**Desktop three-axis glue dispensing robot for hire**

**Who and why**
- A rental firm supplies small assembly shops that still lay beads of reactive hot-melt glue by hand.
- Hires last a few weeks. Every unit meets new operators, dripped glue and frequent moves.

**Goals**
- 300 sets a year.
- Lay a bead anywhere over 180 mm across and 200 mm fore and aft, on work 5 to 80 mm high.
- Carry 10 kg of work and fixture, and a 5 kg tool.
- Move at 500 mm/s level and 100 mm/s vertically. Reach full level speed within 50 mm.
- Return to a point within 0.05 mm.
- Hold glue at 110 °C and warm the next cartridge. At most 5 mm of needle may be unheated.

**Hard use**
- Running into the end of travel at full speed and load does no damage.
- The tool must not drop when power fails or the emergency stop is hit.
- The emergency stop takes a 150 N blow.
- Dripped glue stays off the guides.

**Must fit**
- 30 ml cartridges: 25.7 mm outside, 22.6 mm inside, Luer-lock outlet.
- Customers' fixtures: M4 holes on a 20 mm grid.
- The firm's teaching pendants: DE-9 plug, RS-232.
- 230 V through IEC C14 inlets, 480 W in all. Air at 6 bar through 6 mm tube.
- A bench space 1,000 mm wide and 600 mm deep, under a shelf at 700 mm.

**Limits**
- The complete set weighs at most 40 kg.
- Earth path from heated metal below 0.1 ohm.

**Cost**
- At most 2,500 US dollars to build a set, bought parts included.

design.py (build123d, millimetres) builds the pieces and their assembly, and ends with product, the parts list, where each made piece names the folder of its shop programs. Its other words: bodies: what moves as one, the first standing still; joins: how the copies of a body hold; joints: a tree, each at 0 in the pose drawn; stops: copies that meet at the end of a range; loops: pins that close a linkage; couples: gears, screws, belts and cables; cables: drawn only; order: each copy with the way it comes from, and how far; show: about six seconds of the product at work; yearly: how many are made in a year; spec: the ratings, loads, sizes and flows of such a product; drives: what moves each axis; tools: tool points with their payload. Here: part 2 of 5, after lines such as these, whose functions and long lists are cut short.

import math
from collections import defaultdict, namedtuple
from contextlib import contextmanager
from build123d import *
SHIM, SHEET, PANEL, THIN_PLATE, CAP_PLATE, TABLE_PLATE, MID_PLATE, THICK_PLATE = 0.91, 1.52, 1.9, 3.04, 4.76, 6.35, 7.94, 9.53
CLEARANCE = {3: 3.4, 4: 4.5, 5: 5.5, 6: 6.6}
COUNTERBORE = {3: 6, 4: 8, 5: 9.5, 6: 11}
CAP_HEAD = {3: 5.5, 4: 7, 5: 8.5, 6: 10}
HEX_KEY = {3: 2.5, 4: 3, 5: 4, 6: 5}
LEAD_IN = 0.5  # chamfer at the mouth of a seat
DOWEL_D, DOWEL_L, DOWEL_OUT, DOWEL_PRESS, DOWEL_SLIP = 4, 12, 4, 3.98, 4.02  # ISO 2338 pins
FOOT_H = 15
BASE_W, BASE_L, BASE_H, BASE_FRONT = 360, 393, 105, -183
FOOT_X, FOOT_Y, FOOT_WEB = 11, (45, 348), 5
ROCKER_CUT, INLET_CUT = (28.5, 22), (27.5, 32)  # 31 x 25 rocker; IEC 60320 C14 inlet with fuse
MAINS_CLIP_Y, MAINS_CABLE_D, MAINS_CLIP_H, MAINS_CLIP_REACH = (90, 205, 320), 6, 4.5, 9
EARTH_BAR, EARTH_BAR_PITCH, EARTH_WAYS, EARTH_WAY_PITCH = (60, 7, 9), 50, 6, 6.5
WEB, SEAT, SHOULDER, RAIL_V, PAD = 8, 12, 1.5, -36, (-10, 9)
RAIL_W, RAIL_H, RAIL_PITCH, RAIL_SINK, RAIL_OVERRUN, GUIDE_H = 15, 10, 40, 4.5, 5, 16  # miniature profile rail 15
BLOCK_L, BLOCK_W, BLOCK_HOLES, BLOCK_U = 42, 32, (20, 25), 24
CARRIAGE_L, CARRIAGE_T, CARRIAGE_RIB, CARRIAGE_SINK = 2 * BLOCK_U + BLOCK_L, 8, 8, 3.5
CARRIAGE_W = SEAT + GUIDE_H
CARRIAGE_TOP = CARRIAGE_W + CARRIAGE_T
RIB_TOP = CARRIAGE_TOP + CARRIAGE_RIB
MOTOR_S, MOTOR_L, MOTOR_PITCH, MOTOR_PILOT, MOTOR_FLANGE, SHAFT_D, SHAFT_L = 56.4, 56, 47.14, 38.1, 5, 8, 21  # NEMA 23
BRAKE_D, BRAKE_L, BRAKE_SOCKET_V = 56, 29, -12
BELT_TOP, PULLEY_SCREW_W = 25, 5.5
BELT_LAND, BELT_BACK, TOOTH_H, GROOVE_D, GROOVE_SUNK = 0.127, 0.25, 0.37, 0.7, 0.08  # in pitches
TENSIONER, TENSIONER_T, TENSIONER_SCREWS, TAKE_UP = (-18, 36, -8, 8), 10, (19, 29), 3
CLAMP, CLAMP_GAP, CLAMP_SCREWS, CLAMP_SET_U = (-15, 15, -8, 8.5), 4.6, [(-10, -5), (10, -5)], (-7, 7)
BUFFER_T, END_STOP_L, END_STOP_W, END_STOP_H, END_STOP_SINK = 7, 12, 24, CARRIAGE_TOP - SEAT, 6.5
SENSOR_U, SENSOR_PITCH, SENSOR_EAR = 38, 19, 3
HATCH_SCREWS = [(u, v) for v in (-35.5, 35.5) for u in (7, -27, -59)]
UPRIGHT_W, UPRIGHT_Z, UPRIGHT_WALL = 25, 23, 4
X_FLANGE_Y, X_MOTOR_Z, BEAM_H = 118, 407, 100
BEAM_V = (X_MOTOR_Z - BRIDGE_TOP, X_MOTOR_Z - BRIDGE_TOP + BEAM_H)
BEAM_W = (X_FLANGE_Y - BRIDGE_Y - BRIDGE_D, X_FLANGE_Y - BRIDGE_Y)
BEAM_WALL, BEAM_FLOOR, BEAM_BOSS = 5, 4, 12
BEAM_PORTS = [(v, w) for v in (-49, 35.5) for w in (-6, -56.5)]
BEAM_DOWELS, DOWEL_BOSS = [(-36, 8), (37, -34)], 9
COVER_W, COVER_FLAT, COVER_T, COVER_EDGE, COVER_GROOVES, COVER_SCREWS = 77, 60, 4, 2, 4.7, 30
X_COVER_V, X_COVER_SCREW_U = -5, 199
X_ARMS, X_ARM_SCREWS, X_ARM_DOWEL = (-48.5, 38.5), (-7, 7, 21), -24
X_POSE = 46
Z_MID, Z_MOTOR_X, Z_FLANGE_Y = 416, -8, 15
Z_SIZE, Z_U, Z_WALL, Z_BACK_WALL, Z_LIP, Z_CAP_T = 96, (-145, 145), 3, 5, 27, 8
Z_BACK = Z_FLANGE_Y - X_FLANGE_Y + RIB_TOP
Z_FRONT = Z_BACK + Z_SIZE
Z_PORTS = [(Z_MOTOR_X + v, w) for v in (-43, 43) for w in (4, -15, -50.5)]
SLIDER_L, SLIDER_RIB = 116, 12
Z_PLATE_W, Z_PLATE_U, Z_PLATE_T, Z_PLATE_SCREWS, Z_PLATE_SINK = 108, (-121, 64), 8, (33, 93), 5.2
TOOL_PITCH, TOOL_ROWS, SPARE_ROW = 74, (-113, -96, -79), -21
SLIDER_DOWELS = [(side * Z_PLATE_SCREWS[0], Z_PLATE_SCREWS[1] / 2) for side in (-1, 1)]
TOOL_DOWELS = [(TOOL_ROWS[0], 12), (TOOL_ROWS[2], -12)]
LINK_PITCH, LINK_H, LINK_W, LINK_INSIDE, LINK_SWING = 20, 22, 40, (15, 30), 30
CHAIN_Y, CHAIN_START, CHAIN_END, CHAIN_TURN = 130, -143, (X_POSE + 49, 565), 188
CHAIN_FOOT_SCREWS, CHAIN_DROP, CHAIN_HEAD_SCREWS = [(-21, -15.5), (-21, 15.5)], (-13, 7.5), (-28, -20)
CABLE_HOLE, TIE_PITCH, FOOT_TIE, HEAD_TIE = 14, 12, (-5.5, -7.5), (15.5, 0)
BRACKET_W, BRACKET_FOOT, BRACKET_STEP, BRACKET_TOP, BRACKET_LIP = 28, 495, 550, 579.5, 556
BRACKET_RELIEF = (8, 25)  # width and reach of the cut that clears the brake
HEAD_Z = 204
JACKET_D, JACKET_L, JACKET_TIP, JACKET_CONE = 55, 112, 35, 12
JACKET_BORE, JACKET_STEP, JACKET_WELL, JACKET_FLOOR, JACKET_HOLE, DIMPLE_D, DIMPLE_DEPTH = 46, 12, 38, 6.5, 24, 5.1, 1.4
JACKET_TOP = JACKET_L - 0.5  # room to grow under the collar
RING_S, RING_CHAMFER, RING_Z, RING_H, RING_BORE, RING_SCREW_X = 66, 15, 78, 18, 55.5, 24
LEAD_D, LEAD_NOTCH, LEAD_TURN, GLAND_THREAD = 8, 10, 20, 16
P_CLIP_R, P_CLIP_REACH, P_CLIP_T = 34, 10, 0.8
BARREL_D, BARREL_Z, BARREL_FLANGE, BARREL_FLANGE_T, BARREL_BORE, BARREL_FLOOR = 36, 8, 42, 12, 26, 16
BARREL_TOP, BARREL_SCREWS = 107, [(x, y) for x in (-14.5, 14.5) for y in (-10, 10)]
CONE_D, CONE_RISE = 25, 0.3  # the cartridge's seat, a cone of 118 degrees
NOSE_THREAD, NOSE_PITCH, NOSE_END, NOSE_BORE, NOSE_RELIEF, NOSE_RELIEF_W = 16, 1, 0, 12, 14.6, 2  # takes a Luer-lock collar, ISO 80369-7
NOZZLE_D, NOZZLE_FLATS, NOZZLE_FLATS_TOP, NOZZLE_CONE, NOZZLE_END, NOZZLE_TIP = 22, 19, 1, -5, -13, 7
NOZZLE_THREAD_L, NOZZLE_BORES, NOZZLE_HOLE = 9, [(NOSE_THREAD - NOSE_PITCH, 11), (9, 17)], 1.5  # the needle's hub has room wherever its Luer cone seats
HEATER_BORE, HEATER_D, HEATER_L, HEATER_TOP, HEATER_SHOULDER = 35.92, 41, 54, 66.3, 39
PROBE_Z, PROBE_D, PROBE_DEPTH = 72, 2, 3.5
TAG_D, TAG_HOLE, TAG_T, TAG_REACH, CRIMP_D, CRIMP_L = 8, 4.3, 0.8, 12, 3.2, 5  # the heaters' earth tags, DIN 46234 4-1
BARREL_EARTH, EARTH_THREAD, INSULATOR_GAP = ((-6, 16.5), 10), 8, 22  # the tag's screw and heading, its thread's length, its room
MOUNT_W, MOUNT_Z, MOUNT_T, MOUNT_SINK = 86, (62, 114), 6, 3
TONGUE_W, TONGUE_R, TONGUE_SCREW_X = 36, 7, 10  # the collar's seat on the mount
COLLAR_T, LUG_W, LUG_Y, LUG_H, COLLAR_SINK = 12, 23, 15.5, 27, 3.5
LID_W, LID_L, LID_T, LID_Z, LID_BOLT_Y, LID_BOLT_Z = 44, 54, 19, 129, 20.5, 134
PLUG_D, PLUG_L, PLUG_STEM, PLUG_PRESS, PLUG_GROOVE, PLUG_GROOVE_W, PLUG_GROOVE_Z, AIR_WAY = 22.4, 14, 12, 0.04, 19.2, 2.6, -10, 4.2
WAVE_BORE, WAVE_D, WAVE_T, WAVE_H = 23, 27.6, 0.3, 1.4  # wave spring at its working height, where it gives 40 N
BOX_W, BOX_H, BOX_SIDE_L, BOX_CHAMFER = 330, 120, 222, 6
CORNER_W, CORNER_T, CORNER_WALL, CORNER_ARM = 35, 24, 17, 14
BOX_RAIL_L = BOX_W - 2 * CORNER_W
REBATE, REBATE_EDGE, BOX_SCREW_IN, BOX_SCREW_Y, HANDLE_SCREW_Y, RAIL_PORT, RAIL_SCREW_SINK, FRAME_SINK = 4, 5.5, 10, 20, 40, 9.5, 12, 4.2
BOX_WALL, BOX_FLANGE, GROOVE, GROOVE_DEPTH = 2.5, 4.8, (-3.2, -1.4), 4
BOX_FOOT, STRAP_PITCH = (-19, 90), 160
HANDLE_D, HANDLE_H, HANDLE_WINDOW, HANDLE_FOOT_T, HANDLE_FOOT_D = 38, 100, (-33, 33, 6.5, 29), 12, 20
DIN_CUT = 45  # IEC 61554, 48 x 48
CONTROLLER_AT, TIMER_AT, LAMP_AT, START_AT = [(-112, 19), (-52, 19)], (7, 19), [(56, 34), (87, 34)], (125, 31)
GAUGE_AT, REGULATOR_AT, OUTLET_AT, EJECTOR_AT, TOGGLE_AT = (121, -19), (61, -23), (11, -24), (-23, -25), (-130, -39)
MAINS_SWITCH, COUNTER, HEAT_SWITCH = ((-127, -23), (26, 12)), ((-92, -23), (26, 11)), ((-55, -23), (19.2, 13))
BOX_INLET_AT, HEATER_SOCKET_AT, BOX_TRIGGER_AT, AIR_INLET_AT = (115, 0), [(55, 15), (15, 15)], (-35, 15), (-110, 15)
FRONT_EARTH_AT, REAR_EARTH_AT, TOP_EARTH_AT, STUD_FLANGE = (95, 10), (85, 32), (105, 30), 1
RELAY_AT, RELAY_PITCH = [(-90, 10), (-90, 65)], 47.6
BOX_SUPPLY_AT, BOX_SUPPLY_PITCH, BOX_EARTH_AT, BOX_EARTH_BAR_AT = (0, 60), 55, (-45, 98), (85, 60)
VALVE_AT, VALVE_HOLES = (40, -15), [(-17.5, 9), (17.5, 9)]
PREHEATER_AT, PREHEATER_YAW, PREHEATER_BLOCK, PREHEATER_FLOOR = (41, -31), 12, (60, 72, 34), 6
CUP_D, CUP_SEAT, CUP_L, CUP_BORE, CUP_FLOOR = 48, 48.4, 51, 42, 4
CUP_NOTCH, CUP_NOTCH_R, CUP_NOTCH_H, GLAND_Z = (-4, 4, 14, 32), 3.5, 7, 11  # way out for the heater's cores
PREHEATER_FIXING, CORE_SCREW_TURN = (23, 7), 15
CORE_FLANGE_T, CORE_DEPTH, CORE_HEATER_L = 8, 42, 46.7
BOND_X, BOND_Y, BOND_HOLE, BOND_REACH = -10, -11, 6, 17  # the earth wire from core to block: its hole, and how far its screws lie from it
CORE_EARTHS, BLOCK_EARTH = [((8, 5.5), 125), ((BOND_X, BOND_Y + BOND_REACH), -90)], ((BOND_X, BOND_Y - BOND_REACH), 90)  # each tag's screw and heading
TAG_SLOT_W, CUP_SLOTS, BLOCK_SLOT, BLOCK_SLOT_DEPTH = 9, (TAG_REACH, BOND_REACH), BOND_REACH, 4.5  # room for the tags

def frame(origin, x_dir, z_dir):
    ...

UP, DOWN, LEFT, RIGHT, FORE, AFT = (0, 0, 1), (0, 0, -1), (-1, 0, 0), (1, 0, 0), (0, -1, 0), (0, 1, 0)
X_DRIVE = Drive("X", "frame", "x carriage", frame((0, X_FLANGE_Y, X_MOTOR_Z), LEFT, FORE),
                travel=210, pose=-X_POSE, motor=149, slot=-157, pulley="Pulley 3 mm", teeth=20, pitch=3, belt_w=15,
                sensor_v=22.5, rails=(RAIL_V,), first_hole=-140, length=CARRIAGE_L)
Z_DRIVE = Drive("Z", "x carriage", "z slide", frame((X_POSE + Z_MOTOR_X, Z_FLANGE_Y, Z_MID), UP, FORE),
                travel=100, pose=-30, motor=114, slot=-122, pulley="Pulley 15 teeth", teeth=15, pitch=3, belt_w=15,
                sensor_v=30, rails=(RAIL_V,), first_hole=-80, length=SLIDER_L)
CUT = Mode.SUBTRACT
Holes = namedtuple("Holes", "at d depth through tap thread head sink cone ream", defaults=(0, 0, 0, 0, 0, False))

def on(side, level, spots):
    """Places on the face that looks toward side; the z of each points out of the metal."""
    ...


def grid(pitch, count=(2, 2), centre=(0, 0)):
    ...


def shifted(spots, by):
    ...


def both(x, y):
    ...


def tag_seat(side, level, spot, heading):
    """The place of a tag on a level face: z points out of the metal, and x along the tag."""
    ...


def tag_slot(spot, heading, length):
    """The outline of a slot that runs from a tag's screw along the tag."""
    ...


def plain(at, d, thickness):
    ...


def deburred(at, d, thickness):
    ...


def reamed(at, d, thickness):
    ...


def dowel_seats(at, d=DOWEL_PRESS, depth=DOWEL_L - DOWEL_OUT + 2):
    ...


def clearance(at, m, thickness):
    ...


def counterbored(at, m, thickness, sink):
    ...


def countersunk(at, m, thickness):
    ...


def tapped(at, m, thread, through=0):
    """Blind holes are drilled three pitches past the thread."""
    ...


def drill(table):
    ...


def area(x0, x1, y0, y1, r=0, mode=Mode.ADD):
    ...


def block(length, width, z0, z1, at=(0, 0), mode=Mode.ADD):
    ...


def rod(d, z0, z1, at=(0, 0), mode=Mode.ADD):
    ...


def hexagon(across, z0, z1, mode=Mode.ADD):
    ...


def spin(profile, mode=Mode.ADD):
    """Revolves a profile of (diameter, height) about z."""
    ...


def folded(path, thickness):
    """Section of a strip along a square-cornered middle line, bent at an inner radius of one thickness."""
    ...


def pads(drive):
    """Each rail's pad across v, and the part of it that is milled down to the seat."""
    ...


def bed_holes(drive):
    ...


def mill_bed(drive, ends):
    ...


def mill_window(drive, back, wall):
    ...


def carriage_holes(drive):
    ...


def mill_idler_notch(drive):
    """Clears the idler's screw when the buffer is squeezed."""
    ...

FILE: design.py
def beam_section():
    top, bottom = BEAM_V[0] + BEAM_WALL, BEAM_V[1] - BEAM_FLOOR
    with BuildSketch(Plane.YZ) as section:
        area(*BEAM_V, BEAM_W[0], WEB)
        area(top, bottom, BEAM_W[0] + BEAM_WALL, 0, mode=CUT)  # motor and cable chamber
        area(BEAM_V[0], BEAM_V[0] + BEAM_FLOOR, WEB, BEAM_W[1])
        area(bottom, BEAM_V[1], WEB, CARRIAGE_W - 2)
        with Locations(BEAM_PORTS):
            Rectangle(BEAM_BOSS, BEAM_BOSS)
        with Locations(BEAM_DOWELS[1]):
            Rectangle(DOWEL_BOSS, DOWEL_BOSS)
        fillet(section.vertices(), 0.8)
        area(*pads(X_DRIVE)[0][0], WEB, SEAT + SHOULDER)
    return section.sketch


def beam_holes():
    def on_top(spots):
        return on("-Y", BEAM_V[0], [(-CHAIN_START - x, X_FLANGE_Y - CHAIN_Y - y) for x, y in spots])

    return bed_holes(X_DRIVE) | {
        "hatch": tapped(on("-Z", BEAM_W[0], shifted(HATCH_SCREWS, (X_DRIVE.motor, 0))), 3, 7.5),
        "chain foot": tapped(on_top(CHAIN_FOOT_SCREWS), 3, 6.5),
        "cable way": deburred(on_top([CHAIN_DROP]), CABLE_HOLE, BEAM_WALL),
        "right end": tapped(on("-X", -BASE_W / 2, BEAM_PORTS), 6, 14),
        "left end": tapped(on("+X", BASE_W / 2, BEAM_PORTS), 6, 14),
        "dowels": dowel_seats(on("-X", -BASE_W / 2, BEAM_DOWELS) + on("+X", BASE_W / 2, BEAM_DOWELS)),
    }


def make_beam():
    with BuildPart() as beam:
        extrude(beam_section(), amount=BASE_W / 2, both=True)
        mill_bed(X_DRIVE, (-BASE_W / 2, BASE_W / 2))
        mill_window(X_DRIVE, BEAM_W[0], BEAM_WALL + 1)
        drill(beam_holes())
    return beam.part


def cover_section():
    with BuildSketch(Plane.YZ) as section:
        Polygon((-COVER_W / 2, 0), (COVER_W / 2, 0), (COVER_W / 2, COVER_EDGE), (COVER_FLAT / 2, COVER_T), (-COVER_FLAT / 2, COVER_T), (-COVER_W / 2, COVER_EDGE), align=None)
        fillet([v for v in section.vertices() if v.Y < COVER_T], 0.5)
        with Locations((0, COVER_T)), GridLocations(COVER_GROOVES, 0, 5, 1):
            Rectangle(1, 1, mode=CUT)
    return section.sketch


def x_cover_holes():
    return {"screws": clearance(on("+Z", COVER_T, grid((2 * X_COVER_SCREW_U, COVER_SCREWS))), 4, COVER_T)}


def make_x_cover():
    with BuildPart() as cover:
        extrude(cover_section(), amount=BASE_W / 2 + UPRIGHT_W, both=True)
        drill(x_cover_holes())
    return cover.part


def x_carriage_holes():
    return carriage_holes(X_DRIVE) | {
        "Z housing": tapped(on("+Z", RIB_TOP, [(u, v) for u in X_ARM_SCREWS for v in X_ARMS]), 4, 9),
        "dowels": dowel_seats(on("+Z", RIB_TOP, [(X_ARM_DOWEL, v) for v in X_ARMS])),
    }


def make_x_carriage():
    with BuildPart() as carriage:
        block(CARRIAGE_L, X_ARMS[1] - X_ARMS[0] + CARRIAGE_RIB, CARRIAGE_W, CARRIAGE_TOP, (0, X_COVER_V))
        for v in X_ARMS:
            block(CARRIAGE_L, CARRIAGE_RIB, CARRIAGE_TOP, RIB_TOP, (0, v))
        mill_idler_notch(X_DRIVE)
        drill(x_carriage_holes())
    return carriage.part


# ---------------------------------------------------------------- Z axis


def z_housing_section():
    half = Z_SIZE / 2
    with BuildSketch(Plane.YZ) as section:
        with Locations((Z_MOTOR_X, 0)):
            area(-half, half, Z_BACK, Z_LIP)
            area(Z_WALL - half, half - Z_WALL, Z_BACK + Z_BACK_WALL, 0, mode=CUT)  # motor and cable chamber
            area(Z_WALL - half, half - Z_WALL, WEB, Z_LIP, mode=CUT)
        with Locations(Z_PORTS):
            Rectangle(7, 7)
        fillet(section.vertices(), 0.5)
        with Locations((Z_MOTOR_X, -15)), GridLocations(Z_SIZE, 34, 2, 3):
            Rectangle(1, 1, mode=CUT)
        area(*pads(Z_DRIVE)[0][0], WEB, SEAT + SHOULDER)
    return section.sketch


def z_housing_holes():
    def facing(spots):
        return [(X_MOTOR_Z - v - Z_MID, Z_MOTOR_X + u) for u, v in spots]

    arms, clamp = facing((u, v) for u in X_ARM_SCREWS for v in X_ARMS), facing(shifted(CLAMP_SCREWS, (0, X_DRIVE.pulley_r)))
    return bed_holes(Z_DRIVE) | {
        "key access": plain(on("+Z", WEB, arms + clamp), COUNTERBORE[4], WEB),
        "X belt clamp access": plain(on("-Z", Z_BACK, clamp), COUNTERBORE[4], Z_BACK_WALL),
        "dowels": reamed(on("-Z", Z_BACK, facing((X_ARM_DOWEL, v) for v in X_ARMS)), DOWEL_SLIP, Z_BACK_WALL),
        "carriage": clearance(on("-Z", Z_BACK, arms), 4, Z_BACK_WALL),
        "hatch": tapped(on("-Z", Z_BACK, shifted(HATCH_SCREWS, (Z_DRIVE.motor, 0))), 3, 7.5),
        "lower end": tapped(on("-X", Z_U[0], Z_PORTS), 3, 9),
        "upper end": tapped(on("+X", Z_U[1], Z_PORTS), 3, 9),
    }


def make_z_housing():
    with BuildPart() as housing:
        extrude(Pos(Z_U[0], 0) * z_housing_section(), amount=Z_U[1] - Z_U[0], dir=RIGHT)
        mill_bed(Z_DRIVE, Z_U)
        mill_window(Z_DRIVE, Z_BACK, Z_BACK_WALL + 1)
        drill(z_housing_holes())
    return housing.part


def z_cap_holes(lower=False):
    holes = {
        "housing": counterbored(on("+Z", Z_CAP_T, shifted(Z_PORTS, (-Z_MOTOR_X, 0))), 3, Z_CAP_T, 3.2),
        "cover": tapped(on("+Y", Z_FRONT, both(COVER_SCREWS / 2, Z_CAP_T / 2)), 4, 8),
    }
    if lower:
        holes["jack screw"] = counterbored(on("+Z", Z_CAP_T, [(Z_MOTOR_X - Z_DRIVE.idler_v, -TENSIONER_T / 2)]), 4, Z_CAP_T, 4.2)
    return holes


def make_z_cap(lower=False):
    with BuildPart() as cap:
        with BuildSketch():
            area(-Z_SIZE / 2, Z_SIZE / 2, Z_BACK, Z_FRONT, 1)
        extrude(amount=Z_CAP_T)
        drill(z_cap_holes(lower))
    return cap.part


Z_COVER_L = Z_U[1] - Z_U[0] + 2 * Z_CAP_T


def z_cover_holes():
    return {"screws": clearance(on("+Z", COVER_T, grid((Z_COVER_L - Z_CAP_T, COVER_SCREWS))), 4, COVER_T)}


def make_z_cover():
    with BuildPart() as cover:
        extrude(cover_section(), amount=Z_COVER_L / 2, both=True)
        drill(z_cover_holes())
    return cover.part


def z_slider_holes():
    return carriage_holes(Z_DRIVE) | {
        "Z plate": tapped(on("+Z", RIB_TOP, grid(Z_PLATE_SCREWS, (4, 2), (0, Z_MOTOR_X))), 5, 11, RIB_TOP - CARRIAGE_W),
        "dowels": dowel_seats(on("+Z", RIB_TOP, shifted(SLIDER_DOWELS, (0, Z_MOTOR_X)))),
    }


def make_z_slider():
    with BuildPart() as slider:
        block(SLIDER_L, Z_PLATE_SCREWS[1] + SLIDER_RIB, CARRIAGE_W, CARRIAGE_TOP, (0, Z_MOTOR_X))
        for side in (-1, 1):
            block(SLIDER_L, SLIDER_RIB, CARRIAGE_TOP, RIB_TOP, (0, Z_MOTOR_X + side * Z_PLATE_SCREWS[1] / 2))
        drill(z_slider_holes())
    return slider.part


def z_plate_holes():
    return {
        "slider": counterbored(on("+Z", Z_PLATE_T, grid(Z_PLATE_SCREWS, (4, 2))), 5, Z_PLATE_T, Z_PLATE_SINK),
        "tool": tapped(on("+Z", Z_PLATE_T, [(u, side * TOOL_PITCH / 2) for u in (*TOOL_ROWS, SPARE_ROW) for side in (-1, 1)]), 4, Z_PLATE_T, Z_PLATE_T),
        "slider dowels": dowel_seats(on("-Z", 0, SLIDER_DOWELS), DOWEL_SLIP, DOWEL_OUT + 1),
        "dowels": reamed(on("+Z", Z_PLATE_T, TOOL_DOWELS), DOWEL_PRESS, Z_PLATE_T),
    }


def make_z_plate():
    with BuildPart() as plate:
        with BuildSketch():
            area(*Z_PLATE_U, -Z_PLATE_W / 2, Z_PLATE_W / 2, 1.5)
        extrude(amount=Z_PLATE_T)
        drill(z_plate_holes())
    return plate.part


BRACKET_X = X_POSE + Z_MOTOR_X - HATCH_SCREWS[0][1]
BRACKET_Y = Z_FLANGE_Y - Z_BACK + SHEET + THIN_PLATE / 2 - CHAIN_Y
BRACKET_HALF = (LINK_W + THIN_PLATE) / 2
BRACKET_PATH = shifted([(BRACKET_Y, BRACKET_FOOT), (BRACKET_Y, BRACKET_STEP), (-BRACKET_HALF - 0.5, BRACKET_STEP), (-BRACKET_HALF - 0.5, BRACKET_TOP),
                        (BRACKET_HALF + 0.5, BRACKET_TOP), (BRACKET_HALF + 0.5, BRACKET_LIP)], (0, -CHAIN_END[1]))


def chain_bracket_holes():
    return {
        "hatch": clearance(on("+Y", BRACKET_Y + THIN_PLATE / 2, [(0, Z_MID + Z_DRIVE.motor + u - CHAIN_END[1]) for u, _ in HATCH_SCREWS[:2]]), 3, THIN_PLATE),
        "chain": clearance(on("+Y", BRACKET_PATH[-1][0] + THIN_PLATE / 2, [(CHAIN_END[0] + x - BRACKET_X, 0) for x in CHAIN_HEAD_SCREWS]), 3, THIN_PLATE),
    }


def make_chain_bracket():
    with BuildPart() as bracket:
        extrude(folded(BRACKET_PATH, THIN_PLATE), amount=BRACKET_W / 2, both=True)
        block(2 * BRACKET_RELIEF[0], 2 * BRACKET_RELIEF[1], BRACKET_PATH[0][1], 0, (-BRACKET_W / 2, BRACKET_Y), CUT)
        drill(chain_bracket_holes())
    return bracket.part


# ---------------------------------------------------------------- heated head


def head_mount_holes():
    def row(u):
        return Z_MID + Z_DRIVE.pose + u - HEAD_Z - MOUNT_Z[0]

    return {
        "Z plate": counterbored(on("+Z", MOUNT_T, [p for u in TOOL_ROWS for p in both(TOOL_PITCH / 2, row(u))]), 4, MOUNT_T, MOUNT_SINK),
        "dowels": reamed(on("-Z", 0, [(-v, row(u)) for u, v in TOOL_DOWELS]), DOWEL_SLIP, MOUNT_T),
        "ring": countersunk(on("-Z", 0, both(RING_SCREW_X, RING_Z + RING_H / 2 - MOUNT_Z[0])), 4, MOUNT_T),
        "collar": countersunk(on("-Z", 0, both(TONGUE_SCREW_X, JACKET_L + COLLAR_T / 2 - MOUNT_Z[0])), 4, MOUNT_T),
    }


def make_head_mount():
    with BuildPart() as mount:
        with BuildSketch() as outline:
            area(-MOUNT_W / 2, MOUNT_W / 2, 0, MOUNT_Z[1] - MOUNT_Z[0])
            chamfer(outline.vertices().group_by(Axis.Y)[-1], 5)
            area(-TONGUE_W / 2, TONGUE_W / 2, 0, JACKET_L + COLLAR_T - MOUNT_Z[0])
            fillet(outline.vertices().group_by(Axis.Y)[-2].sort_by(Axis.X)[1:3], TONGUE_R)
        extrude(amount=MOUNT_T)
        drill(head_mount_holes())
    return mount.part


RING_CORNER = (RING_S - RING_CHAMFER) * math.sqrt(0.5)
LEAD_Z = RING_Z + RING_H + P_CLIP_T + LEAD_D / 2
TOWARD_LEAD = Rot(0, 0, LEAD_TURN)
P_CLIP_SEAT = TOWARD_LEAD * frame((P_CLIP_R, P_CLIP_REACH, RING_H), FORE, UP)


def on_ring(radius):
    return [Rot(0, 0, turn) * frame((0, -radius, RING_H / 2), RIGHT, FORE) for turn in (-45, 45)]


def head_ring_holes():
    wall = RING_CORNER - RING_BORE / 2 + 0.2
    return {
        "mount": tapped(on("+Y", RING_S / 2, both(RING_SCREW_X, RING_H / 2)), 4, 8),
        "set screws": tapped(on_ring(RING_CORNER), 5, wall, wall),
        "lead clip": tapped([P_CLIP_SEAT], 3, 5.5),
    }


def make_head_ring():
    with BuildPart() as ring:
        with BuildSketch() as outline:
            Rectangle(RING_S, RING_S)
            chamfer(outline.vertices().group_by(Axis.Y)[0], RING_CHAMFER)
            Circle(RING_BORE / 2, mode=CUT)
        extrude(amount=RING_H)
        chamfer(ring.edges().filter_by(GeomType.CIRCLE).sort_by(Axis.Z)[-1], LEAD_IN)
        drill(head_ring_holes())
    return ring.part


def jacket_holes():
    return {"set screw dimples": Holes([TOWARD_LEAD.inverse() * Pos(0, 0, RING_Z) * at for at in on_ring(JACKET_D / 2)], DIMPLE_D, DIMPLE_DEPTH, False)}


def make_jacket():
    """A guard only: it hangs in the ring, clear of the barrel, and is free to grow both ways."""
    with BuildPart() as jacket:
        spin([(JACKET_HOLE, 0), (JACKET_TIP, 0), (JACKET_D, JACKET_CONE), (JACKET_D, JACKET_TOP), (JACKET_BORE + 1, JACKET_TOP), (JACKET_BORE, JACKET_TOP - 0.5),
              (JACKET_BORE, JACKET_STEP), (JACKET_WELL, JACKET_STEP), (JACKET_WELL, JACKET_FLOOR), (JACKET_HOLE, JACKET_FLOOR)])
        block(JACKET_D / 2, LEAD_NOTCH, RING_Z + RING_H, JACKET_TOP, (JACKET_D / 2, 0), CUT)  # open at the rim, so that it slides on past the lead
        drill(jacket_holes())
    return jacket.part


BARREL_TAG = tag_seat("+Z", BARREL_TOP, *BARREL_EARTH)


def barrel_holes():
    probe = [TOWARD_LEAD * at for at in on("+X", HEATER_SHOULDER / 2, [(0, PROBE_Z)])]
    return {
        "collar": tapped(on("+Z", BARREL_TOP, BARREL_SCREWS), 3, 7.5),
        "earth": tapped([BARREL_TAG], 4, EARTH_THREAD),
        "thermocouple": Holes(probe, PROBE_D + 0.1, PROBE_DEPTH, False),
    }


def on_cone(d):
    return d, BARREL_FLOOR - CONE_RISE * (CONE_D - d)


def make_barrel():
    under = BARREL_TOP - BARREL_FLANGE_T
    with BuildPart() as barrel:
        spin([(NOSE_BORE, NOSE_END), (NOSE_THREAD - 1.6, NOSE_END), (NOSE_THREAD, NOSE_END + 0.8), (NOSE_THREAD, BARREL_Z), (BARREL_D - 1, BARREL_Z), (BARREL_D, BARREL_Z + 0.5),
              (BARREL_D, HEATER_TOP), (HEATER_SHOULDER, HEATER_TOP), (HEATER_SHOULDER, under), (BARREL_FLANGE, under), (BARREL_FLANGE, BARREL_TOP),
              (BARREL_BORE + 1, BARREL_TOP), (BARREL_BORE, BARREL_TOP - 0.5), (BARREL_BORE, BARREL_FLOOR), on_cone(CONE_D), on_cone(NOSE_BORE)])
        spin([(NOSE_RELIEF, BARREL_Z), (NOSE_THREAD, BARREL_Z), (NOSE_THREAD, BARREL_Z - NOSE_RELIEF_W), (NOSE_RELIEF, BARREL_Z - NOSE_RELIEF_W)], CUT)
        drill(barrel_holes())
    return barrel.part


def make_nozzle_cap():
    """Screws against the barrel and carries its heat to within 3 of the needle's tip; with it off, the needle's hub stands free."""
    with BuildPart() as cap:
        spin([(NOZZLE_HOLE, NOZZLE_END), (NOZZLE_TIP, NOZZLE_END), (NOZZLE_D, NOZZLE_CONE), (NOZZLE_D, BARREL_Z - LEAD_IN), (NOZZLE_D - 2 * LEAD_IN, BARREL_Z), (NOZZLE_HOLE, BARREL_Z)])
        drill({d: Holes([Pos(0, 0, BARREL_Z)], d, depth, False) for d, depth in NOZZLE_BORES})
        rod(NOSE_THREAD, BARREL_Z - NOZZLE_THREAD_L, BARREL_Z, mode=CUT)
        for at in both((NOZZLE_FLATS + NOZZLE_D) / 2, 0):
            block(NOZZLE_D, NOZZLE_D, NOZZLE_END, NOZZLE_FLATS_TOP, at, CUT)
    return cap.part


def insulator_holes():
    return {"screws": clearance(on("+Z", JACKET_L - BARREL_TOP, BARREL_SCREWS), 3, JACKET_L - BARREL_TOP)}


def make_insulator():
    with BuildPart() as ring:
        with BuildSketch():
            Circle(BARREL_FLANGE / 2)
            Circle(BARREL_BORE / 2 + 0.5, mode=CUT)
            area(-INSULATOR_GAP / 2, INSULATOR_GAP / 2, 0, BARREL_FLANGE, mode=CUT)  # open at the rear for the barrel's earth tag
        extrude(amount=JACKET_L - BARREL_TOP)
        drill(insulator_holes())
    return ring.part


def collar_holes():
    return {
        "barrel": counterbored(on("+Z", COLLAR_T, BARREL_SCREWS), 3, COLLAR_T, COLLAR_SINK),  # the seats are masked from the anodising: these screws earth the collar
        "mount": tapped(on("+Y", RING_S / 2, both(TONGUE_SCREW_X, COLLAR_T / 2)), 4, 8),
        "lid bolts": plain(on("+X", LUG_W / 2, both(LID_BOLT_Y, LID_BOLT_Z - JACKET_L)), 4.2, LUG_W),
    }


def make_head_collar():
    """Bolted to the mount, it carries the barrel through the insulator, and the lid."""
    with BuildPart() as collar:
        with BuildSketch() as outline:
            Circle(JACKET_D / 2)
            area(-TONGUE_W / 2, TONGUE_W / 2, 0, RING_S / 2)
            fillet(outline.vertices().group_by(Axis.Y)[-2], TONGUE_R)
        extrude(amount=LUG_H)
        block(2 * JACKET_D, 2 * LUG_Y, COLLAR_T, LUG_H, mode=CUT)
        for at in both((LUG_W + JACKET_D) / 2, 0):
            block(JACKET_D, 2 * RING_S, COLLAR_T, LUG_H, at, CUT)
        rod(BARREL_BORE + 1, 0, COLLAR_T, mode=CUT)
        drill(collar_holes())
    return collar.part


LID_EAR = (LID_W - LUG_W - 0.4) / 2


def lid_holes():
    bolts = both(LID_BOLT_Y, LID_BOLT_Z - LID_Z)
    return {
        "air plug": reamed(on("-Z", 0, [(0, 0)]), PLUG_STEM, LID_T),
        "bolts": plain(on("+X", LID_W / 2, bolts), 4.2, LID_EAR),
        "bolt threads": tapped(on("-X", -LID_W / 2, bolts), 4, LID_EAR, LID_EAR),
    }


def make_head_lid():
    with BuildPart() as lid:
        with BuildSketch():
            RectangleRounded(LID_W, LID_L, 1)
            for side in (-1, 1):
                area(LID_EAR - LID_W / 2, LID_W / 2 - LID_EAR, side * (LUG_Y - 3), side * LID_L, 3.5, CUT)  # forks with round roots
        extrude(amount=LID_T)
        drill(lid_holes())
    return lid.part


def make_air_plug():  # the stem is knurled
    stem, low, high = PLUG_STEM + PLUG_PRESS, PLUG_GROOVE_Z - PLUG_GROOVE_W / 2, PLUG_GROOVE_Z + PLUG_GROOVE_W / 2
    with BuildPart() as plug:
        spin([(AIR_WAY, -PLUG_L), (PLUG_D - 1, -PLUG_L), (PLUG_D, 1 - PLUG_L), (PLUG_D, 0), (stem, 0), (stem, LID_T - 1), (stem - 0.6, LID_T), (AIR_WAY, LID_T)])
        spin([(PLUG_GROOVE, low), (PLUG_D, low), (PLUG_D, high), (PLUG_GROOVE, high)], CUT)  # O-ring 19 x 2
        rod(5, LID_T - 7, LID_T, mode=CUT)  # M5 air port
    return plug.part


# ---------------------------------------------------------------- dispenser box and preheater


def box_end_outline():
    half = BOX_H / 2
    return Polygon((-CORNER_W, -half), (-BOX_CHAMFER, -half), (0, BOX_CHAMFER - half), (0, half - BOX_CHAMFER), (-BOX_CHAMFER, half), (-CORNER_W, half), align=None)


FRAME_SCREWS = [(-BOX_SCREW_IN, -BOX_SCREW_Y), (-BOX_SCREW_IN, BOX_SCREW_Y)]
HANDLE_SCREWS = [(-BOX_SCREW_IN, -HANDLE_SCREW_Y), (-BOX_SCREW_IN, HANDLE_SCREW_Y)]

def box_side_section():
    with BuildSketch() as section:
        box_end_outline()
        area(-2 * CORNER_W, -BOX_WALL, BOX_FLANGE - BOX_H / 2, BOX_H / 2 - BOX_FLANGE, 6, CUT)
        for side in (-1, 1):
            area(-CORNER_W, GROOVE_DEPTH - CORNER_W, side * (BOX_H / 2 + GROOVE[0]), side * (BOX_H / 2 + GROOVE[1]), mode=CUT)
            area(-BOX_SCREW_IN - 4, 0, side * BOX_SCREW_Y - 4, side * BOX_SCREW_Y + 4, 2)
        area(-2 * BOX_WALL, 0, -5, 5, 1)
    return section.sketch


def box_side_holes():
    return {
        "front end": tapped(on("+Z", BOX_SIDE_L / 2, FRAME_SCREWS), 4, 12),
        "rear end": tapped(on("-Z", -BOX_SIDE_L / 2, FRAME_SCREWS), 4, 12),
        "feet": tapped(on("-Y", -BOX_H / 2, [(BOX_FOOT[0], z) for z in (-BOX_FOOT[1], BOX_FOOT[1])]), 5, BOX_FLANGE, BOX_FLANGE),
        "strap": tapped(on("+X", 0, grid((0, STRAP_PITCH), (1, 2))), 4, 2 * BOX_WALL, 2 * BOX_WALL),
    }


def make_box_side():
    with BuildPart() as side:
        extrude(box_side_section(), amount=BOX_SIDE_L / 2, both=True)
        drill(box_side_holes())
    return side.part


def box_corner_holes(bezel=False):
    face = CORNER_T - REBATE * bezel
    holes = {
        "frame": counterbored(on("+Z", face, FRAME_SCREWS), 4, face, FRAME_SINK) if bezel else clearance(on("+Z", face, FRAME_SCREWS), 4, face),
        "handle": clearance(on("+Z", face, HANDLE_SCREWS), 4, face),
        "rails": counterbored(on("+X", 0, both(BOX_H / 2 - RAIL_PORT, CORNER_T / 2)), 3, CORNER_W, RAIL_SCREW_SINK),
    }
    if bezel:
        holes["rear panel"] = tapped(on("+Z", face, [(-BOX_SCREW_IN, 0)]), 4, 8)
    return holes


def make_box_corner(bezel=False):
    with BuildPart() as corner:
        with BuildSketch():
            box_end_outline()
            area(-2 * CORNER_W, -CORNER_WALL, CORNER_ARM - BOX_H / 2, BOX_H / 2 - CORNER_ARM, 7, CUT)
        extrude(amount=CORNER_T)
        if bezel:
            with BuildSketch(Plane.XY.offset(CORNER_T)):
                area(-2 * CORNER_W, -REBATE_EDGE, REBATE_EDGE - BOX_H / 2, BOX_H / 2 - REBATE_EDGE, 5)
            extrude(amount=-REBATE, mode=CUT)
        drill(box_corner_holes(bezel))
    return corner.part


RAIL_PORTS = [(-RAIL_PORT, CORNER_T / 2), (-RAIL_PORT, 1.5 * CORNER_T)]


def box_rail_section():
    with BuildSketch(Plane.YZ) as section:
        area(-CORNER_ARM, 0, 0, 2 * CORNER_T, 0.5)
        area(-2 * CORNER_ARM, -4, CORNER_T - 7.5, CORNER_T + 7.5, 2, CUT)
        area(-2 * CORNER_ARM, -BOX_FLANGE, -CORNER_T, 7.5, 2, CUT)
        area(-CORNER_ARM, -REBATE_EDGE, 2 * CORNER_T - REBATE, 2 * CORNER_T, mode=CUT)
        area(*GROOVE, 0, GROOVE_DEPTH, mode=CUT)
        with Locations((0, CORNER_T / 2 + 2)), GridLocations(0, 4, 1, 6):
            Rectangle(0.6, 1.5, mode=CUT)
    return section.sketch


def box_rail_holes():
    return {"left end": tapped(on("-X", -BOX_RAIL_L / 2, RAIL_PORTS), 3, 9), "right end": tapped(on("+X", BOX_RAIL_L / 2, RAIL_PORTS), 3, 9)}


def make_box_rail():
    with BuildPart() as rail:
        extrude(box_rail_section(), amount=BOX_RAIL_L / 2, both=True)
        drill(box_rail_holes())
    return rail.part


def box_floor_holes():
    return {
        "relays": plain(on("-Z", 0, [p for at in RELAY_AT for p in grid((RELAY_PITCH, 0), (2, 1), at)]), 5.4, SHEET),
        "valve": plain(on("-Z", 0, shifted(VALVE_HOLES, VALVE_AT)), 4.2, SHEET),
        "supply": clearance(on("-Z", 0, grid((BOX_SUPPLY_PITCH, 0), (2, 1), BOX_SUPPLY_AT)), 3, SHEET),
        "earth": clearance(on("-Z", 0, [BOX_EARTH_AT]), 4, SHEET),
        "earth bar": clearance(on("-Z", 0, grid((EARTH_BAR_PITCH, 0), (2, 1), BOX_EARTH_BAR_AT)), 4, SHEET),
    }


def make_box_sheet(floor=False):
    tongues = 2 * (GROOVE_DEPTH - 0.3)
    with BuildPart() as sheet:
        with BuildSketch():
            Rectangle(BOX_RAIL_L + tongues, BOX_SIDE_L - 0.4)
            Rectangle(BOX_RAIL_L - 0.4, BOX_SIDE_L + tongues)
            if floor:
                with Locations((0, -80)), GridLocations(10, 0, 18, 1):
                    SlotOverall(36, 4, rotation=90, mode=CUT)  # vents
        extrude(amount=SHEET)
        if floor:
            drill(box_floor_holes())
    return sheet.part


def box_panel_outline():
    return RectangleRounded(BOX_W - 2 * REBATE_EDGE - 0.6, BOX_H - 2 * REBATE_EDGE - 0.6, 5)


def make_box_front():
    with BuildPart() as panel:
        with BuildSketch():
            box_panel_outline()
            with Locations(*CONTROLLER_AT, TIMER_AT):
                Rectangle(DIN_CUT, DIN_CUT, mode=CUT)
            for at, size in (MAINS_SWITCH, COUNTER, HEAT_SWITCH):
                with Locations(at):
                    Rectangle(*size, mode=CUT)
            handles = grid((BOX_W - 2 * BOX_SCREW_IN, 2 * HANDLE_SCREW_Y))
            for spots, d in ((LAMP_AT, 16.3), ([START_AT], 22.3), ([GAUGE_AT], 36.3), ([REGULATOR_AT], 28.3), ([OUTLET_AT], 12.2), ([TOGGLE_AT, EJECTOR_AT], 6.2), (handles, CLEARANCE[4])):
                with Locations(spots):
                    Circle(d / 2, mode=CUT)
        extrude(amount=PANEL)
    return panel.part


def box_handle_holes():
    return {"screws": tapped(on("-Y", 0, both(HANDLE_SCREW_Y, MID_PLATE / 2)), 4, 11)}


def make_box_handle():
    with BuildPart() as handle:
        with BuildSketch() as outline:
            area(-HANDLE_H / 2, HANDLE_H / 2, 0, HANDLE_D)
            chamfer(outline.vertices().group_by(Axis.Y)[-1], 9)
            area(*HANDLE_WINDOW, 5, CUT)
        extrude(amount=MID_PLATE)
        extrude(outline.sketch, amount=MID_PLATE - HANDLE_FOOT_T)
        block(HANDLE_H, 2 * (HANDLE_D - HANDLE_FOOT_D), MID_PLATE - HANDLE_FOOT_T, 0, (0, HANDLE_D), CUT)
        drill(box_handle_holes())
    return handle.part


def box_rear_holes():
    return {
        "screws": clearance(on("+Z", PANEL, both(BOX_W / 2 - BOX_SCREW_IN, 0)), 4, PANEL),
        "earth": clearance(on("+Z", PANEL, [REAR_EARTH_AT]), 4, PANEL),
        "heater sockets": plain(on("+Z", PANEL, HEATER_SOCKET_AT), 16.2, PANEL),  # M16 circular sockets
        "trigger socket and air inlet": plain(on("+Z", PANEL, [BOX_TRIGGER_AT, AIR_INLET_AT]), 12.2, PANEL),  # GX12; M12 bulkhead
    }


def make_box_rear():
    with BuildPart() as panel:
        with BuildSketch():
            box_panel_outline()
            with Locations(BOX_INLET_AT):
                Rectangle(*INLET_CUT, mode=CUT)
            with GridLocations(BOX_W, 2 * BOX_SCREW_Y, 2, 2):
                SlotCenterToCenter(2 * BOX_SCREW_IN, COUNTERBORE[4], mode=CUT)  # the rear frame comes off with the panel on it
            with Locations((-20, -22)), GridLocations(10, 0, 18, 1):
                SlotOverall(30, 4, rotation=90, mode=CUT)
        extrude(amount=PANEL)
        drill(box_rear_holes())
    return panel.part


CORE_TAGS, BLOCK_TAG = [tag_seat("-Z", 0, *earth) for earth in CORE_EARTHS], tag_seat("-Z", BLOCK_SLOT_DEPTH, *BLOCK_EARTH)


def preheater_block_holes():
    return {
        "core": countersunk(on("-Z", 0, [(0, 0)]), 4, PREHEATER_FLOOR),
        "gland": tapped(on("+Y", PREHEATER_BLOCK[1] / 2, [(0, GLAND_Z)]), GLAND_THREAD, 9),  # M16 x 1.5, EN 60423
        "fixing": tapped(on("-Y", -PREHEATER_BLOCK[1] / 2, both(*PREHEATER_FIXING)), 4, 8),
        "earth": tapped([BLOCK_TAG], 4, EARTH_THREAD),  # seat and thread are masked from the anodising
        "earth wire": deburred(on("-Z", BLOCK_SLOT_DEPTH, [(BOND_X, BOND_Y)]), BOND_HOLE, PREHEATER_FLOOR - BLOCK_SLOT_DEPTH),
    }


def make_preheater_block():
    with BuildPart() as stand:
        with BuildSketch():
            RectangleRounded(*PREHEATER_BLOCK[:2], 2)
        extrude(amount=PREHEATER_BLOCK[2])
        rod(CUP_SEAT, PREHEATER_FLOOR, PREHEATER_BLOCK[2], mode=CUT)
        chamfer(stand.faces().sort_by(Axis.Z)[-1].inner_wires()[0].edges(), LEAD_IN)
        extrude(tag_slot(*BLOCK_EARTH, BLOCK_SLOT), amount=BLOCK_SLOT_DEPTH, mode=CUT)
        drill(preheater_block_holes())
    return stand.part


def make_preheater_cup():
    with BuildPart() as cup:
        spin([(CLEARANCE[4], 0), (CUP_D - 1, 0), (CUP_D, 0.5), (CUP_D, CUP_L), (CUP_BORE, CUP_L), (CUP_BORE, CUP_FLOOR), (CLEARANCE[4], CUP_FLOOR)])
        with BuildSketch():
            area(*CUP_NOTCH, CUP_NOTCH_R)  # the heater's cores leave its lower end, and are threaded through here first
        extrude(amount=CUP_NOTCH_H, mode=CUT)
        for earth, length in zip(CORE_EARTHS, CUP_SLOTS):
            extrude(tag_slot(*earth, length), amount=CUP_FLOOR, mode=CUT)
    return cup.part


CORE_L = CUP_L - CUP_FLOOR + CORE_FLANGE_T


def preheater_core_holes():
    rim, wall = Rot(0, 0, CORE_SCREW_TURN) * frame((0, -CUP_D / 2, CORE_L - CORE_FLANGE_T / 2), RIGHT, FORE), (CUP_D - BARREL_BORE) / 2 + 0.2
    return {
        "block": tapped(on("-Z", 0, [(0, 0)]), 4, 7),
        "set screw": tapped([rim], 3, wall, wall),
        "earth": tapped(CORE_TAGS, 4, EARTH_THREAD),  # this face, its threads and the heater's seat are masked from the anodising
    }


def make_preheater_core():
    under = CORE_L - CORE_FLANGE_T
    with BuildPart() as core:
        spin([(0, 0), (BARREL_D - 1, 0), (BARREL_D, 0.5), (BARREL_D, under), (CUP_D, under), (CUP_D, CORE_L - 1), (CUP_D - 2, CORE_L), (BARREL_BORE + 3, CORE_L),
              (BARREL_BORE, CORE_L - 1.5), (BARREL_BORE, CORE_L - CORE_DEPTH), (0, CORE_L - CORE_DEPTH)])
        drill(preheater_core_holes())
    return core.part


# ---------------------------------------------------------------- bought fasteners


def shank(m, length):
    return [(0, -length), (0.76 * m, -length), (m, 0.12 * m - length)]


def make_cap_screw(m, length):
    with BuildPart() as screw:
        spin([*shank(m, length), (m, 0), (CAP_HEAD[m], 0), (CAP_HEAD[m], 0.9 * m), (0.9 * CAP_HEAD[m], m), (0, m)])
        hexagon(HEX_KEY[m], 0.45 * m, m, CUT)
    return screw.part


def make_button_screw(m, length):
    with BuildPart() as screw:
        with BuildSketch(Plane.XZ):
            with BuildLine():
                Polyline((0.4 * m, 0.55 * m), (0, 0.55 * m), *[(d / 2, z) for d, z in shank(m, length)], (m / 2, 0), (0.95 * m, 0), (0.95 * m, 0.08 * m))
                RadiusArc((0.4 * m, 0.55 * m), (0.95 * m, 0.08 * m), 1.1 * m)
            make_face()
        revolve(axis=Axis.Z)
        hexagon(0.5 * m + 0.5, 0.2 * m, m, CUT)
    return screw.part


def make_countersunk_screw(m, length):
    with BuildPart() as screw:
        spin([*shank(m, length), (m, -0.62 * m), (2.24 * m, 0), (0, 0)])
        hexagon(0.5 * m + 0.5, -0.44 * m, 0, CUT)
    return screw.part


def make_set_screw(m, length):
    with BuildPart() as screw:
        spin([*shank(m, length), (m, 0), (0, 0)])
        hexagon(m / 2, -0.5 * m, 0, CUT)
    return screw.part


def make_dowel():
    with BuildPart() as pin:
        rod(DOWEL_D, 0, DOWEL_L)
        chamfer(pin.edges().filter_by(GeomType.CIRCLE), 0.4)
    return pin.part


def make_wave_spring():
    wave = (WAVE_H - WAVE_T) / 2
    rims = [Edge.make_spline([(d / 2 * math.cos(a), d / 2 * math.sin(a), wave + wave * math.cos(3 * a)) for a in map(math.radians, range(0, 360, 10))], periodic=True)
            for d in (WAVE_BORE, WAVE_D)]
    with BuildPart() as spring:
        extrude(Face.make_surface_from_curves(*rims), amount=WAVE_T, dir=UP)
    return spring.part


def make_nut(m, across, height):
    with BuildPart() as nut:
        hexagon(across, 0, height)
        rod(m, 0, height, mode=CUT)
    return nut.part


PANEL_NUTS = {6: (0.75, 8, 2), 12: (1, 15, 3), 16: (1, 19, 3), 19: (1, 22, 3), 22: (1, 26, 5), 28: (1.5, 33, 7), 36: (1, 40, 4)}  # pitch, across flats, height


def make_panel_nut(m):
    _, across, height = PANEL_NUTS[m]
    with BuildPart() as nut:
        hexagon(across, 0, height)
        rod(1.07 * across, 0, height, mode=Mode.INTERSECT)
        rod(m, 0, height, mode=CUT)
    return nut.part


def make_ring(bore, d, height, start=0):
    with BuildPart() as ring:
        rod(d, start, start + height)
        rod(bore, start, start + height, mode=CUT)
    return ring.part


def make_clinch_nut(m, shank_d, d, height):
    with BuildPart() as nut:
        spin([(m, -0.9), (shank_d, -0.9), (shank_d, 0), (d, 0), (d, height), (m, height)])
    return nut.part


def make_lock_nut():
    with BuildPart() as nut:
        hexagon(7, 0, 3.2)
        spin([(0, 3.2), (6.6, 3.2), (5.6, 5), (0, 5)])
        rod(4, 0, 5, mode=CUT)
    return nut.part


def make_weld_stud():
    with BuildPart() as stud:
        rod(5.5, 0, STUD_FLANGE)
        rod(4, 0, 12)
    return stud.part


def make_p_clip():
    with BuildPart() as clip:
        block(P_CLIP_REACH + 5, 10, 0, 2 * P_CLIP_T, ((P_CLIP_REACH - 5) / 2, 0))
        with Locations(frame((P_CLIP_REACH, 0, P_CLIP_T + LEAD_D / 2), RIGHT, AFT)):
            rod(LEAD_D + 2 * P_CLIP_T, -5, 5)
            rod(LEAD_D, -5, 5, mode=CUT)
        rod(CLEARANCE[3], 0, 2 * P_CLIP_T, mode=CUT)
    return clip.part


def make_cable_clip():
    with BuildPart() as clip:
        block(MAINS_CLIP_REACH + 4, 9, 0, 1.5, ((MAINS_CLIP_REACH - 4) / 2, 0))
        with Locations(frame((MAINS_CLIP_REACH, 0, MAINS_CLIP_H), RIGHT, AFT)):
            rod(2 * MAINS_CLIP_H, -4.5, 4.5)
            rod(MAINS_CABLE_D, -4.5, 4.5, mode=CUT)
            block(MAINS_CABLE_D, 4, -4.5, 4.5, (MAINS_CLIP_H, 0), CUT)
        rod(CLEARANCE[3], 0, 1.5, mode=CUT)
    return clip.part


def make_cable_gland():
    with BuildPart() as gland:
        spin([(0, -6), (GLAND_THREAD, -6), (GLAND_THREAD, 0), (15.1, 0), (15.1, 16), (17.5, 16), (13, 21), (0, 21)])
        hexagon(18, 0, 5)
        hexagon(18, 7, 16)
        rod(LEAD_D, -6, 21, mode=CUT)
    return gland.part


def make_buffer():
    with BuildPart() as pad:
        with BuildSketch():
            Rectangle(CARRIAGE_T, END_STOP_W)
        extrude(amount=BUFFER_T)
    return pad.part


def make_foot():
    with BuildPart() as foot:
        spin([(5.4, 0), (30, 0), (25, FOOT_H), (11, FOOT_H), (11, FOOT_WEB), (5.4, FOOT_WEB)])
    return foot.part


def make_grommet(hole, wall):
    with BuildPart() as grommet:
        spin([(hole - 2.5, 1.2), (hole + 3, 1.2), (hole + 3, 0), (hole, 0), (hole, -wall), (hole + 3, -wall), (hole + 3, -wall - 1.2), (hole - 2.5, -wall - 1.2)])
    return grommet.part


def make_toothed_washer():
    with BuildPart() as washer:
        with BuildSketch():
            Circle(4)
            Circle(2.15, mode=CUT)
            with PolarLocations(4, 8):
                Rectangle(1.8, 1.2, mode=CUT)
        extrude(amount=0.5)
    return washer.part


def make_earth_tag():
    with BuildPart() as tag:
        rod(8, 0, 0.8)
        block(12, 4, 0, 0.8, (6, 0))
        block(6, 4, 0, 4, (11, 0))
        rod(4.3, 0, 0.8, mode=CUT)
    return tag.part


def make_heater_earth_tag():
    with BuildPart() as tag:
        rod(TAG_D, 0, TAG_T)
        block(TAG_REACH, CRIMP_D, 0, TAG_T, (TAG_REACH / 2, 0))
        with BuildSketch(Plane.YZ.offset(TAG_REACH)):
            with Locations((0, CRIMP_D / 2)):
                RectangleRounded(CRIMP_D, CRIMP_D, TAG_T)
                Circle(CRIMP_D / 2 - TAG_T, mode=CUT)
        extrude(amount=-CRIMP_L)
        rod(TAG_HOLE, 0, TAG_T, mode=CUT)
    return tag.part


EARTH_BAR_FEET = on("-Z", 0, both(EARTH_BAR_PITCH / 2, 0))
EARTH_BAR_WAYS = grid((EARTH_WAY_PITCH, 0), (EARTH_WAYS, 1), (0, 4))


def make_earth_bar():
    length, width, height = EARTH_BAR
    with BuildPart() as bar:
        block(length, width, 0, height)
        for x, _ in EARTH_BAR_WAYS:
            rod(5.5, height, height + 3, (x, 0))
            block(1, 5.5, height + 2, height + 3, (x, 0), CUT)
        drill({"ways": plain(on("-Y", -width / 2, EARTH_BAR_WAYS), 3, width), "feet": plain(EARTH_BAR_FEET, 4, height)})
    return bar.part


def make_receptacle():
    with BuildPart() as receptacle:
        block(3.6, 7.4, 0, 10)
        rod(4.6, 10, 20)
        block(0.8, 4.8, 0, 8, mode=CUT)
    return receptacle.part


# ---------------------------------------------------------------- bought drive parts


def rail_section(play=0.0):
    w, waist, h = RAIL_W / 2 + play, 6.3 + play, RAIL_H
    with BuildSketch(Plane.YZ) as section:
        Polygon((0, -play), (w, -play), (w, 0.45 * h), (waist, 0.58 * h), (waist, 0.68 * h), (w, 0.8 * h), (w, h + play), (0, h + play), align=None)
        mirror(about=Plane.YZ)
    return section.sketch


def rail_holes(drive):
    return {"screws": counterbored(on("+Z", RAIL_H, [(u, 0) for u in drive.rail_holes]), 3, RAIL_H, RAIL_SINK)}


def make_rail(drive):
    with BuildPart() as rail:
        extrude(rail_section(), amount=drive.rail_l / 2, both=True)
        drill(rail_holes(drive))
    return rail.part


def make_guide_block():
    with BuildPart() as guide:
        block(26.7, BLOCK_W, 4, GUIDE_H)
        block(BLOCK_L, BLOCK_W - 1, 4, GUIDE_H - 0.6)
        extrude(rail_section(0.05), amount=BLOCK_L, both=True, mode=CUT)
        for at in grid(BLOCK_HOLES):
            rod(3, GUIDE_H - 4, GUIDE_H, at, CUT)
    return guide.part


def make_motor(brake=False):
    with BuildPart() as motor:
        block(MOTOR_S, MOTOR_S, -MOTOR_L, 0)
        chamfer(motor.edges().filter_by(Axis.Z), 4)
        with BuildSketch(Plane.XY.offset(-MOTOR_FLANGE)), GridLocations(MOTOR_PITCH + 10, MOTOR_PITCH + 10, 2, 2):
            RectangleRounded(19.6, 19.6, 4.8)
        extrude(amount=-MOTOR_L, mode=CUT)
        spin([(0, 0), (MOTOR_PILOT, 0), (MOTOR_PILOT, 1.2), (MOTOR_PILOT - 0.8, 1.6), (0, 1.6)])
        block(6, 12, -51, -43, (-MOTOR_S / 2, 0))  # keyed lead socket
        if brake:
            rod(BRAKE_D, -MOTOR_L - BRAKE_L, -MOTOR_L)
            chamfer(motor.edges().sort_by(Axis.Z)[0], 1)
            block(6, 7, -51, -43, (-MOTOR_S / 2, BRAKE_SOCKET_V))
        rod(SHAFT_D + 0.1, -20, 2, mode=CUT)
        for at in grid((MOTOR_PITCH, MOTOR_PITCH)):
            rod(5.1, -MOTOR_FLANGE, 0, at, CUT)
    return motor.part


def make_motor_shaft():
    with BuildPart() as shaft:
        spin([(0, -19.9), (SHAFT_D, -19.9), (SHAFT_D, SHAFT_L - 0.4), (SHAFT_D - 0.8, SHAFT_L), (0, SHAFT_L)])
        block(1, SHAFT_D, 3, SHAFT_L, (SHAFT_D / 2, 0), CUT)
    return shaft.part


def on_hub(flat, round_side):
    return on("+X", flat, [(0, PULLEY_SCREW_W)]) + on("+Y", round_side, [(0, PULLEY_SCREW_W)])


def make_pulley(drive):
    low, high, tips = BELT_TOP - drive.belt_w - 0.5, BELT_TOP + 0.5, drive.pulley_r - BELT_LAND * drive.pitch
    with BuildPart() as pulley:
        with BuildSketch(Plane.XY.offset(low)):
            Circle(tips)
            with PolarLocations(tips - GROOVE_SUNK * drive.pitch, drive.teeth, start_angle=90):
                Circle(GROOVE_D * drive.pitch / 2, mode=CUT)
        extrude(amount=high - low)
        rod(16, 2.5, low - 1)
        for z in (low - 1, high):
            rod(2 * drive.pulley_r + 3.5, z, z + 1)
        rod(SHAFT_D, 0, high + 1, mode=CUT)
        drill({"set screws": plain(on_hub(8, 8), 3, 5)})
    return pulley.part


def belt_point(drive, s, h):
    """The point s along the loop from the pulley toward the idler, and h outside the pitch line."""
    r, big, span, skew = drive.pulley_r, drive.idler_r, drive.span, drive.skew
    s %= drive.belt_teeth * drive.pitch
    if s <= span:
        return -s, r + h
    turned = min((s - span) / big, math.pi + skew)
    run = s - span - big * turned
    if run <= span:
        return -span - (big + h) * math.sin(turned) + run * math.cos(skew), drive.idler_v + (big + h) * math.cos(turned) + run * math.sin(skew)
    turned += (run - span) / r
    return -(r + h) * math.sin(turned), (r + h) * math.cos(turned)


def make_belt(drive):
    p, arc = drive.pitch, drive.idler_r * (math.pi + drive.skew)
    tooth = [(-0.3, 0), (-0.15, TOOTH_H), (0.15, TOOTH_H), (0.3, 0)]
    back = [belt_point(drive, s, BELT_BACK * p) for s in (0, drive.span, drive.span + arc / 2, drive.span + arc, 2 * drive.span + arc, -drive.teeth * p / 4)]
    with BuildPart() as belt:
        with BuildSketch(Plane.XY.offset(BELT_TOP)):
            with BuildLine():
                Line(back[0], back[1])
                ThreePointArc(back[1], back[2], back[3])
                Line(back[3], back[4])
                ThreePointArc(back[4], back[5], back[0])
            make_face()
            Polygon([belt_point(drive, (k + s) * p, -(BELT_LAND + h) * p) for k in range(drive.belt_teeth) for s, h in tooth], align=None, mode=CUT)
        extrude(amount=drive.belt_w, dir=DOWN)
    return belt.part


def sensor_holes():
    return {"screws": clearance(on("+Z", SENSOR_EAR, both(SENSOR_PITCH / 2, 0)), 3, SENSOR_EAR)}


def make_home_sensor():
    with BuildPart() as sensor:
        block(SENSOR_PITCH + 7, 7, 0, SENSOR_EAR)
        block(7, 13, 0, 14)
        block(7, 5, 5, 14, mode=CUT)
        drill(sensor_holes())
    return sensor.part


def chain_body(outline):
    with BuildSketch() as side:
        Polygon(outline, align=None)
    extrude(side.sketch, amount=LINK_W / 2, both=True)
    block(4 * LINK_PITCH, LINK_INSIDE[0], -LINK_INSIDE[1] / 2, LINK_INSIDE[1] / 2, mode=CUT)


def chain_knuckle(x, pin):
    """One half of a link's pivot: the inner cheeks with their pins, or the outer cheeks with their eyes."""
    inner, outer = LINK_INSIDE[1] / 2, LINK_W / 2
    middle = (inner + outer) / 2
    with Locations(Pos(x, 0), Pos(x, 0) * Rot(180, 0, 0)):
        if pin:
            rod(14.4, middle - 0.1, outer + 1, mode=CUT)
            rod(14, inner, middle - 0.1)
            rod(6, inner, outer)
        else:
            rod(14.4, inner, middle + 0.1, mode=CUT)
            rod(14, middle + 0.1, outer)
            rod(6.3, inner, outer, mode=CUT)


def tie_holes(at):
    return {"cable tie": plain(on("+Y", LINK_H / 2, grid((0, TIE_PITCH), (1, 2), at)), 2.5, 4)}


LINK_RELIEF = LINK_H / 2 * math.tan(math.radians(LINK_SWING / 2))


def make_chain_link():
    half = LINK_H / 2
    with BuildPart() as link:
        chain_body([(0.1, -half), (LINK_PITCH - 0.1, -half), (LINK_PITCH - 0.1, 0), (LINK_PITCH - LINK_RELIEF, half), (LINK_RELIEF, half), (0.1, 0)])
        chain_knuckle(0, pin=True)
        chain_knuckle(LINK_PITCH, pin=False)
    return link.part


def chain_foot_holes():
    return {
        "screws": clearance(on("+Y", 2.5 - LINK_H / 2, [(x, -y) for x, y in CHAIN_FOOT_SCREWS]), 3, 2.5),
        "cable way": plain(on("+Y", -LINK_INSIDE[0] / 2, [(CHAIN_DROP[0], -CHAIN_DROP[1])]), CABLE_HOLE, 3.5),
    }


def make_chain_foot():
    half = LINK_H / 2
    with BuildPart() as end:
        chain_body([(-25, -half), (-0.1, -half), (-0.1, 0), (-LINK_RELIEF, half), (-8, half), (-17, 2.5 - half), (-25, 2.5 - half)])
        chain_knuckle(0, pin=False)
        drill(chain_foot_holes() | tie_holes(FOOT_TIE))
    return end.part


def make_chain_head():
    half = LINK_H / 2
    with BuildPart() as end:
        chain_body([(13, -half), (33, -half), (33, half), (13, half), (0.3, 0)])
        block(16, 12, -LINK_W / 2 - 0.5, -LINK_W / 2, (24, 0))
        chain_knuckle(0, pin=True)
        drill(tie_holes(HEAD_TIE))
        for x in CHAIN_HEAD_SCREWS:
            rod(3, -LINK_W / 2 - 0.5, -LINK_INSIDE[1] / 2, (-x, 0), CUT)
    return end.part


# ---------------------------------------------------------------- bought electrics and pneumatics; a panel's front lies on z = 0


def make_push_button():
    with BuildPart() as button:
        spin([(0, -30), (17, -30), (17, -16), (19, -16), (19, 0), (22, 0), (22, 0.8), (19.5, 2), (15.5, 2), (15.5, 1), (14.5, 1), (14.5, 2.2), (0, 2.2)])
        for x in (-4.75, 4.75):
            block(0.5, 2.8, -35, -30, (x, 0))
    return button.part


def make_stop_body():
    with BuildPart() as body:
        spin([(0, -28), (15, -28), (15, -10), (16, -10), (16, 0), (20, 0), (20, 5), (12, 5), (12, 9), (0, 9)])
        for at in grid((8, 6)):
            block(0.5, 2.8, -33, -28, at)
    return body.part


def make_stop_head():
    with BuildPart() as head:
        spin([(0, 9), (18, 9), (28, 12), (28, 21), (0, 21)])
        fillet(head.edges().filter_by(GeomType.CIRCLE).sort_by(Axis.Z)[-1], 4)
        with PolarLocations(15, 12):
            rod(3.5, 9, 21, mode=CUT)
    return head.part
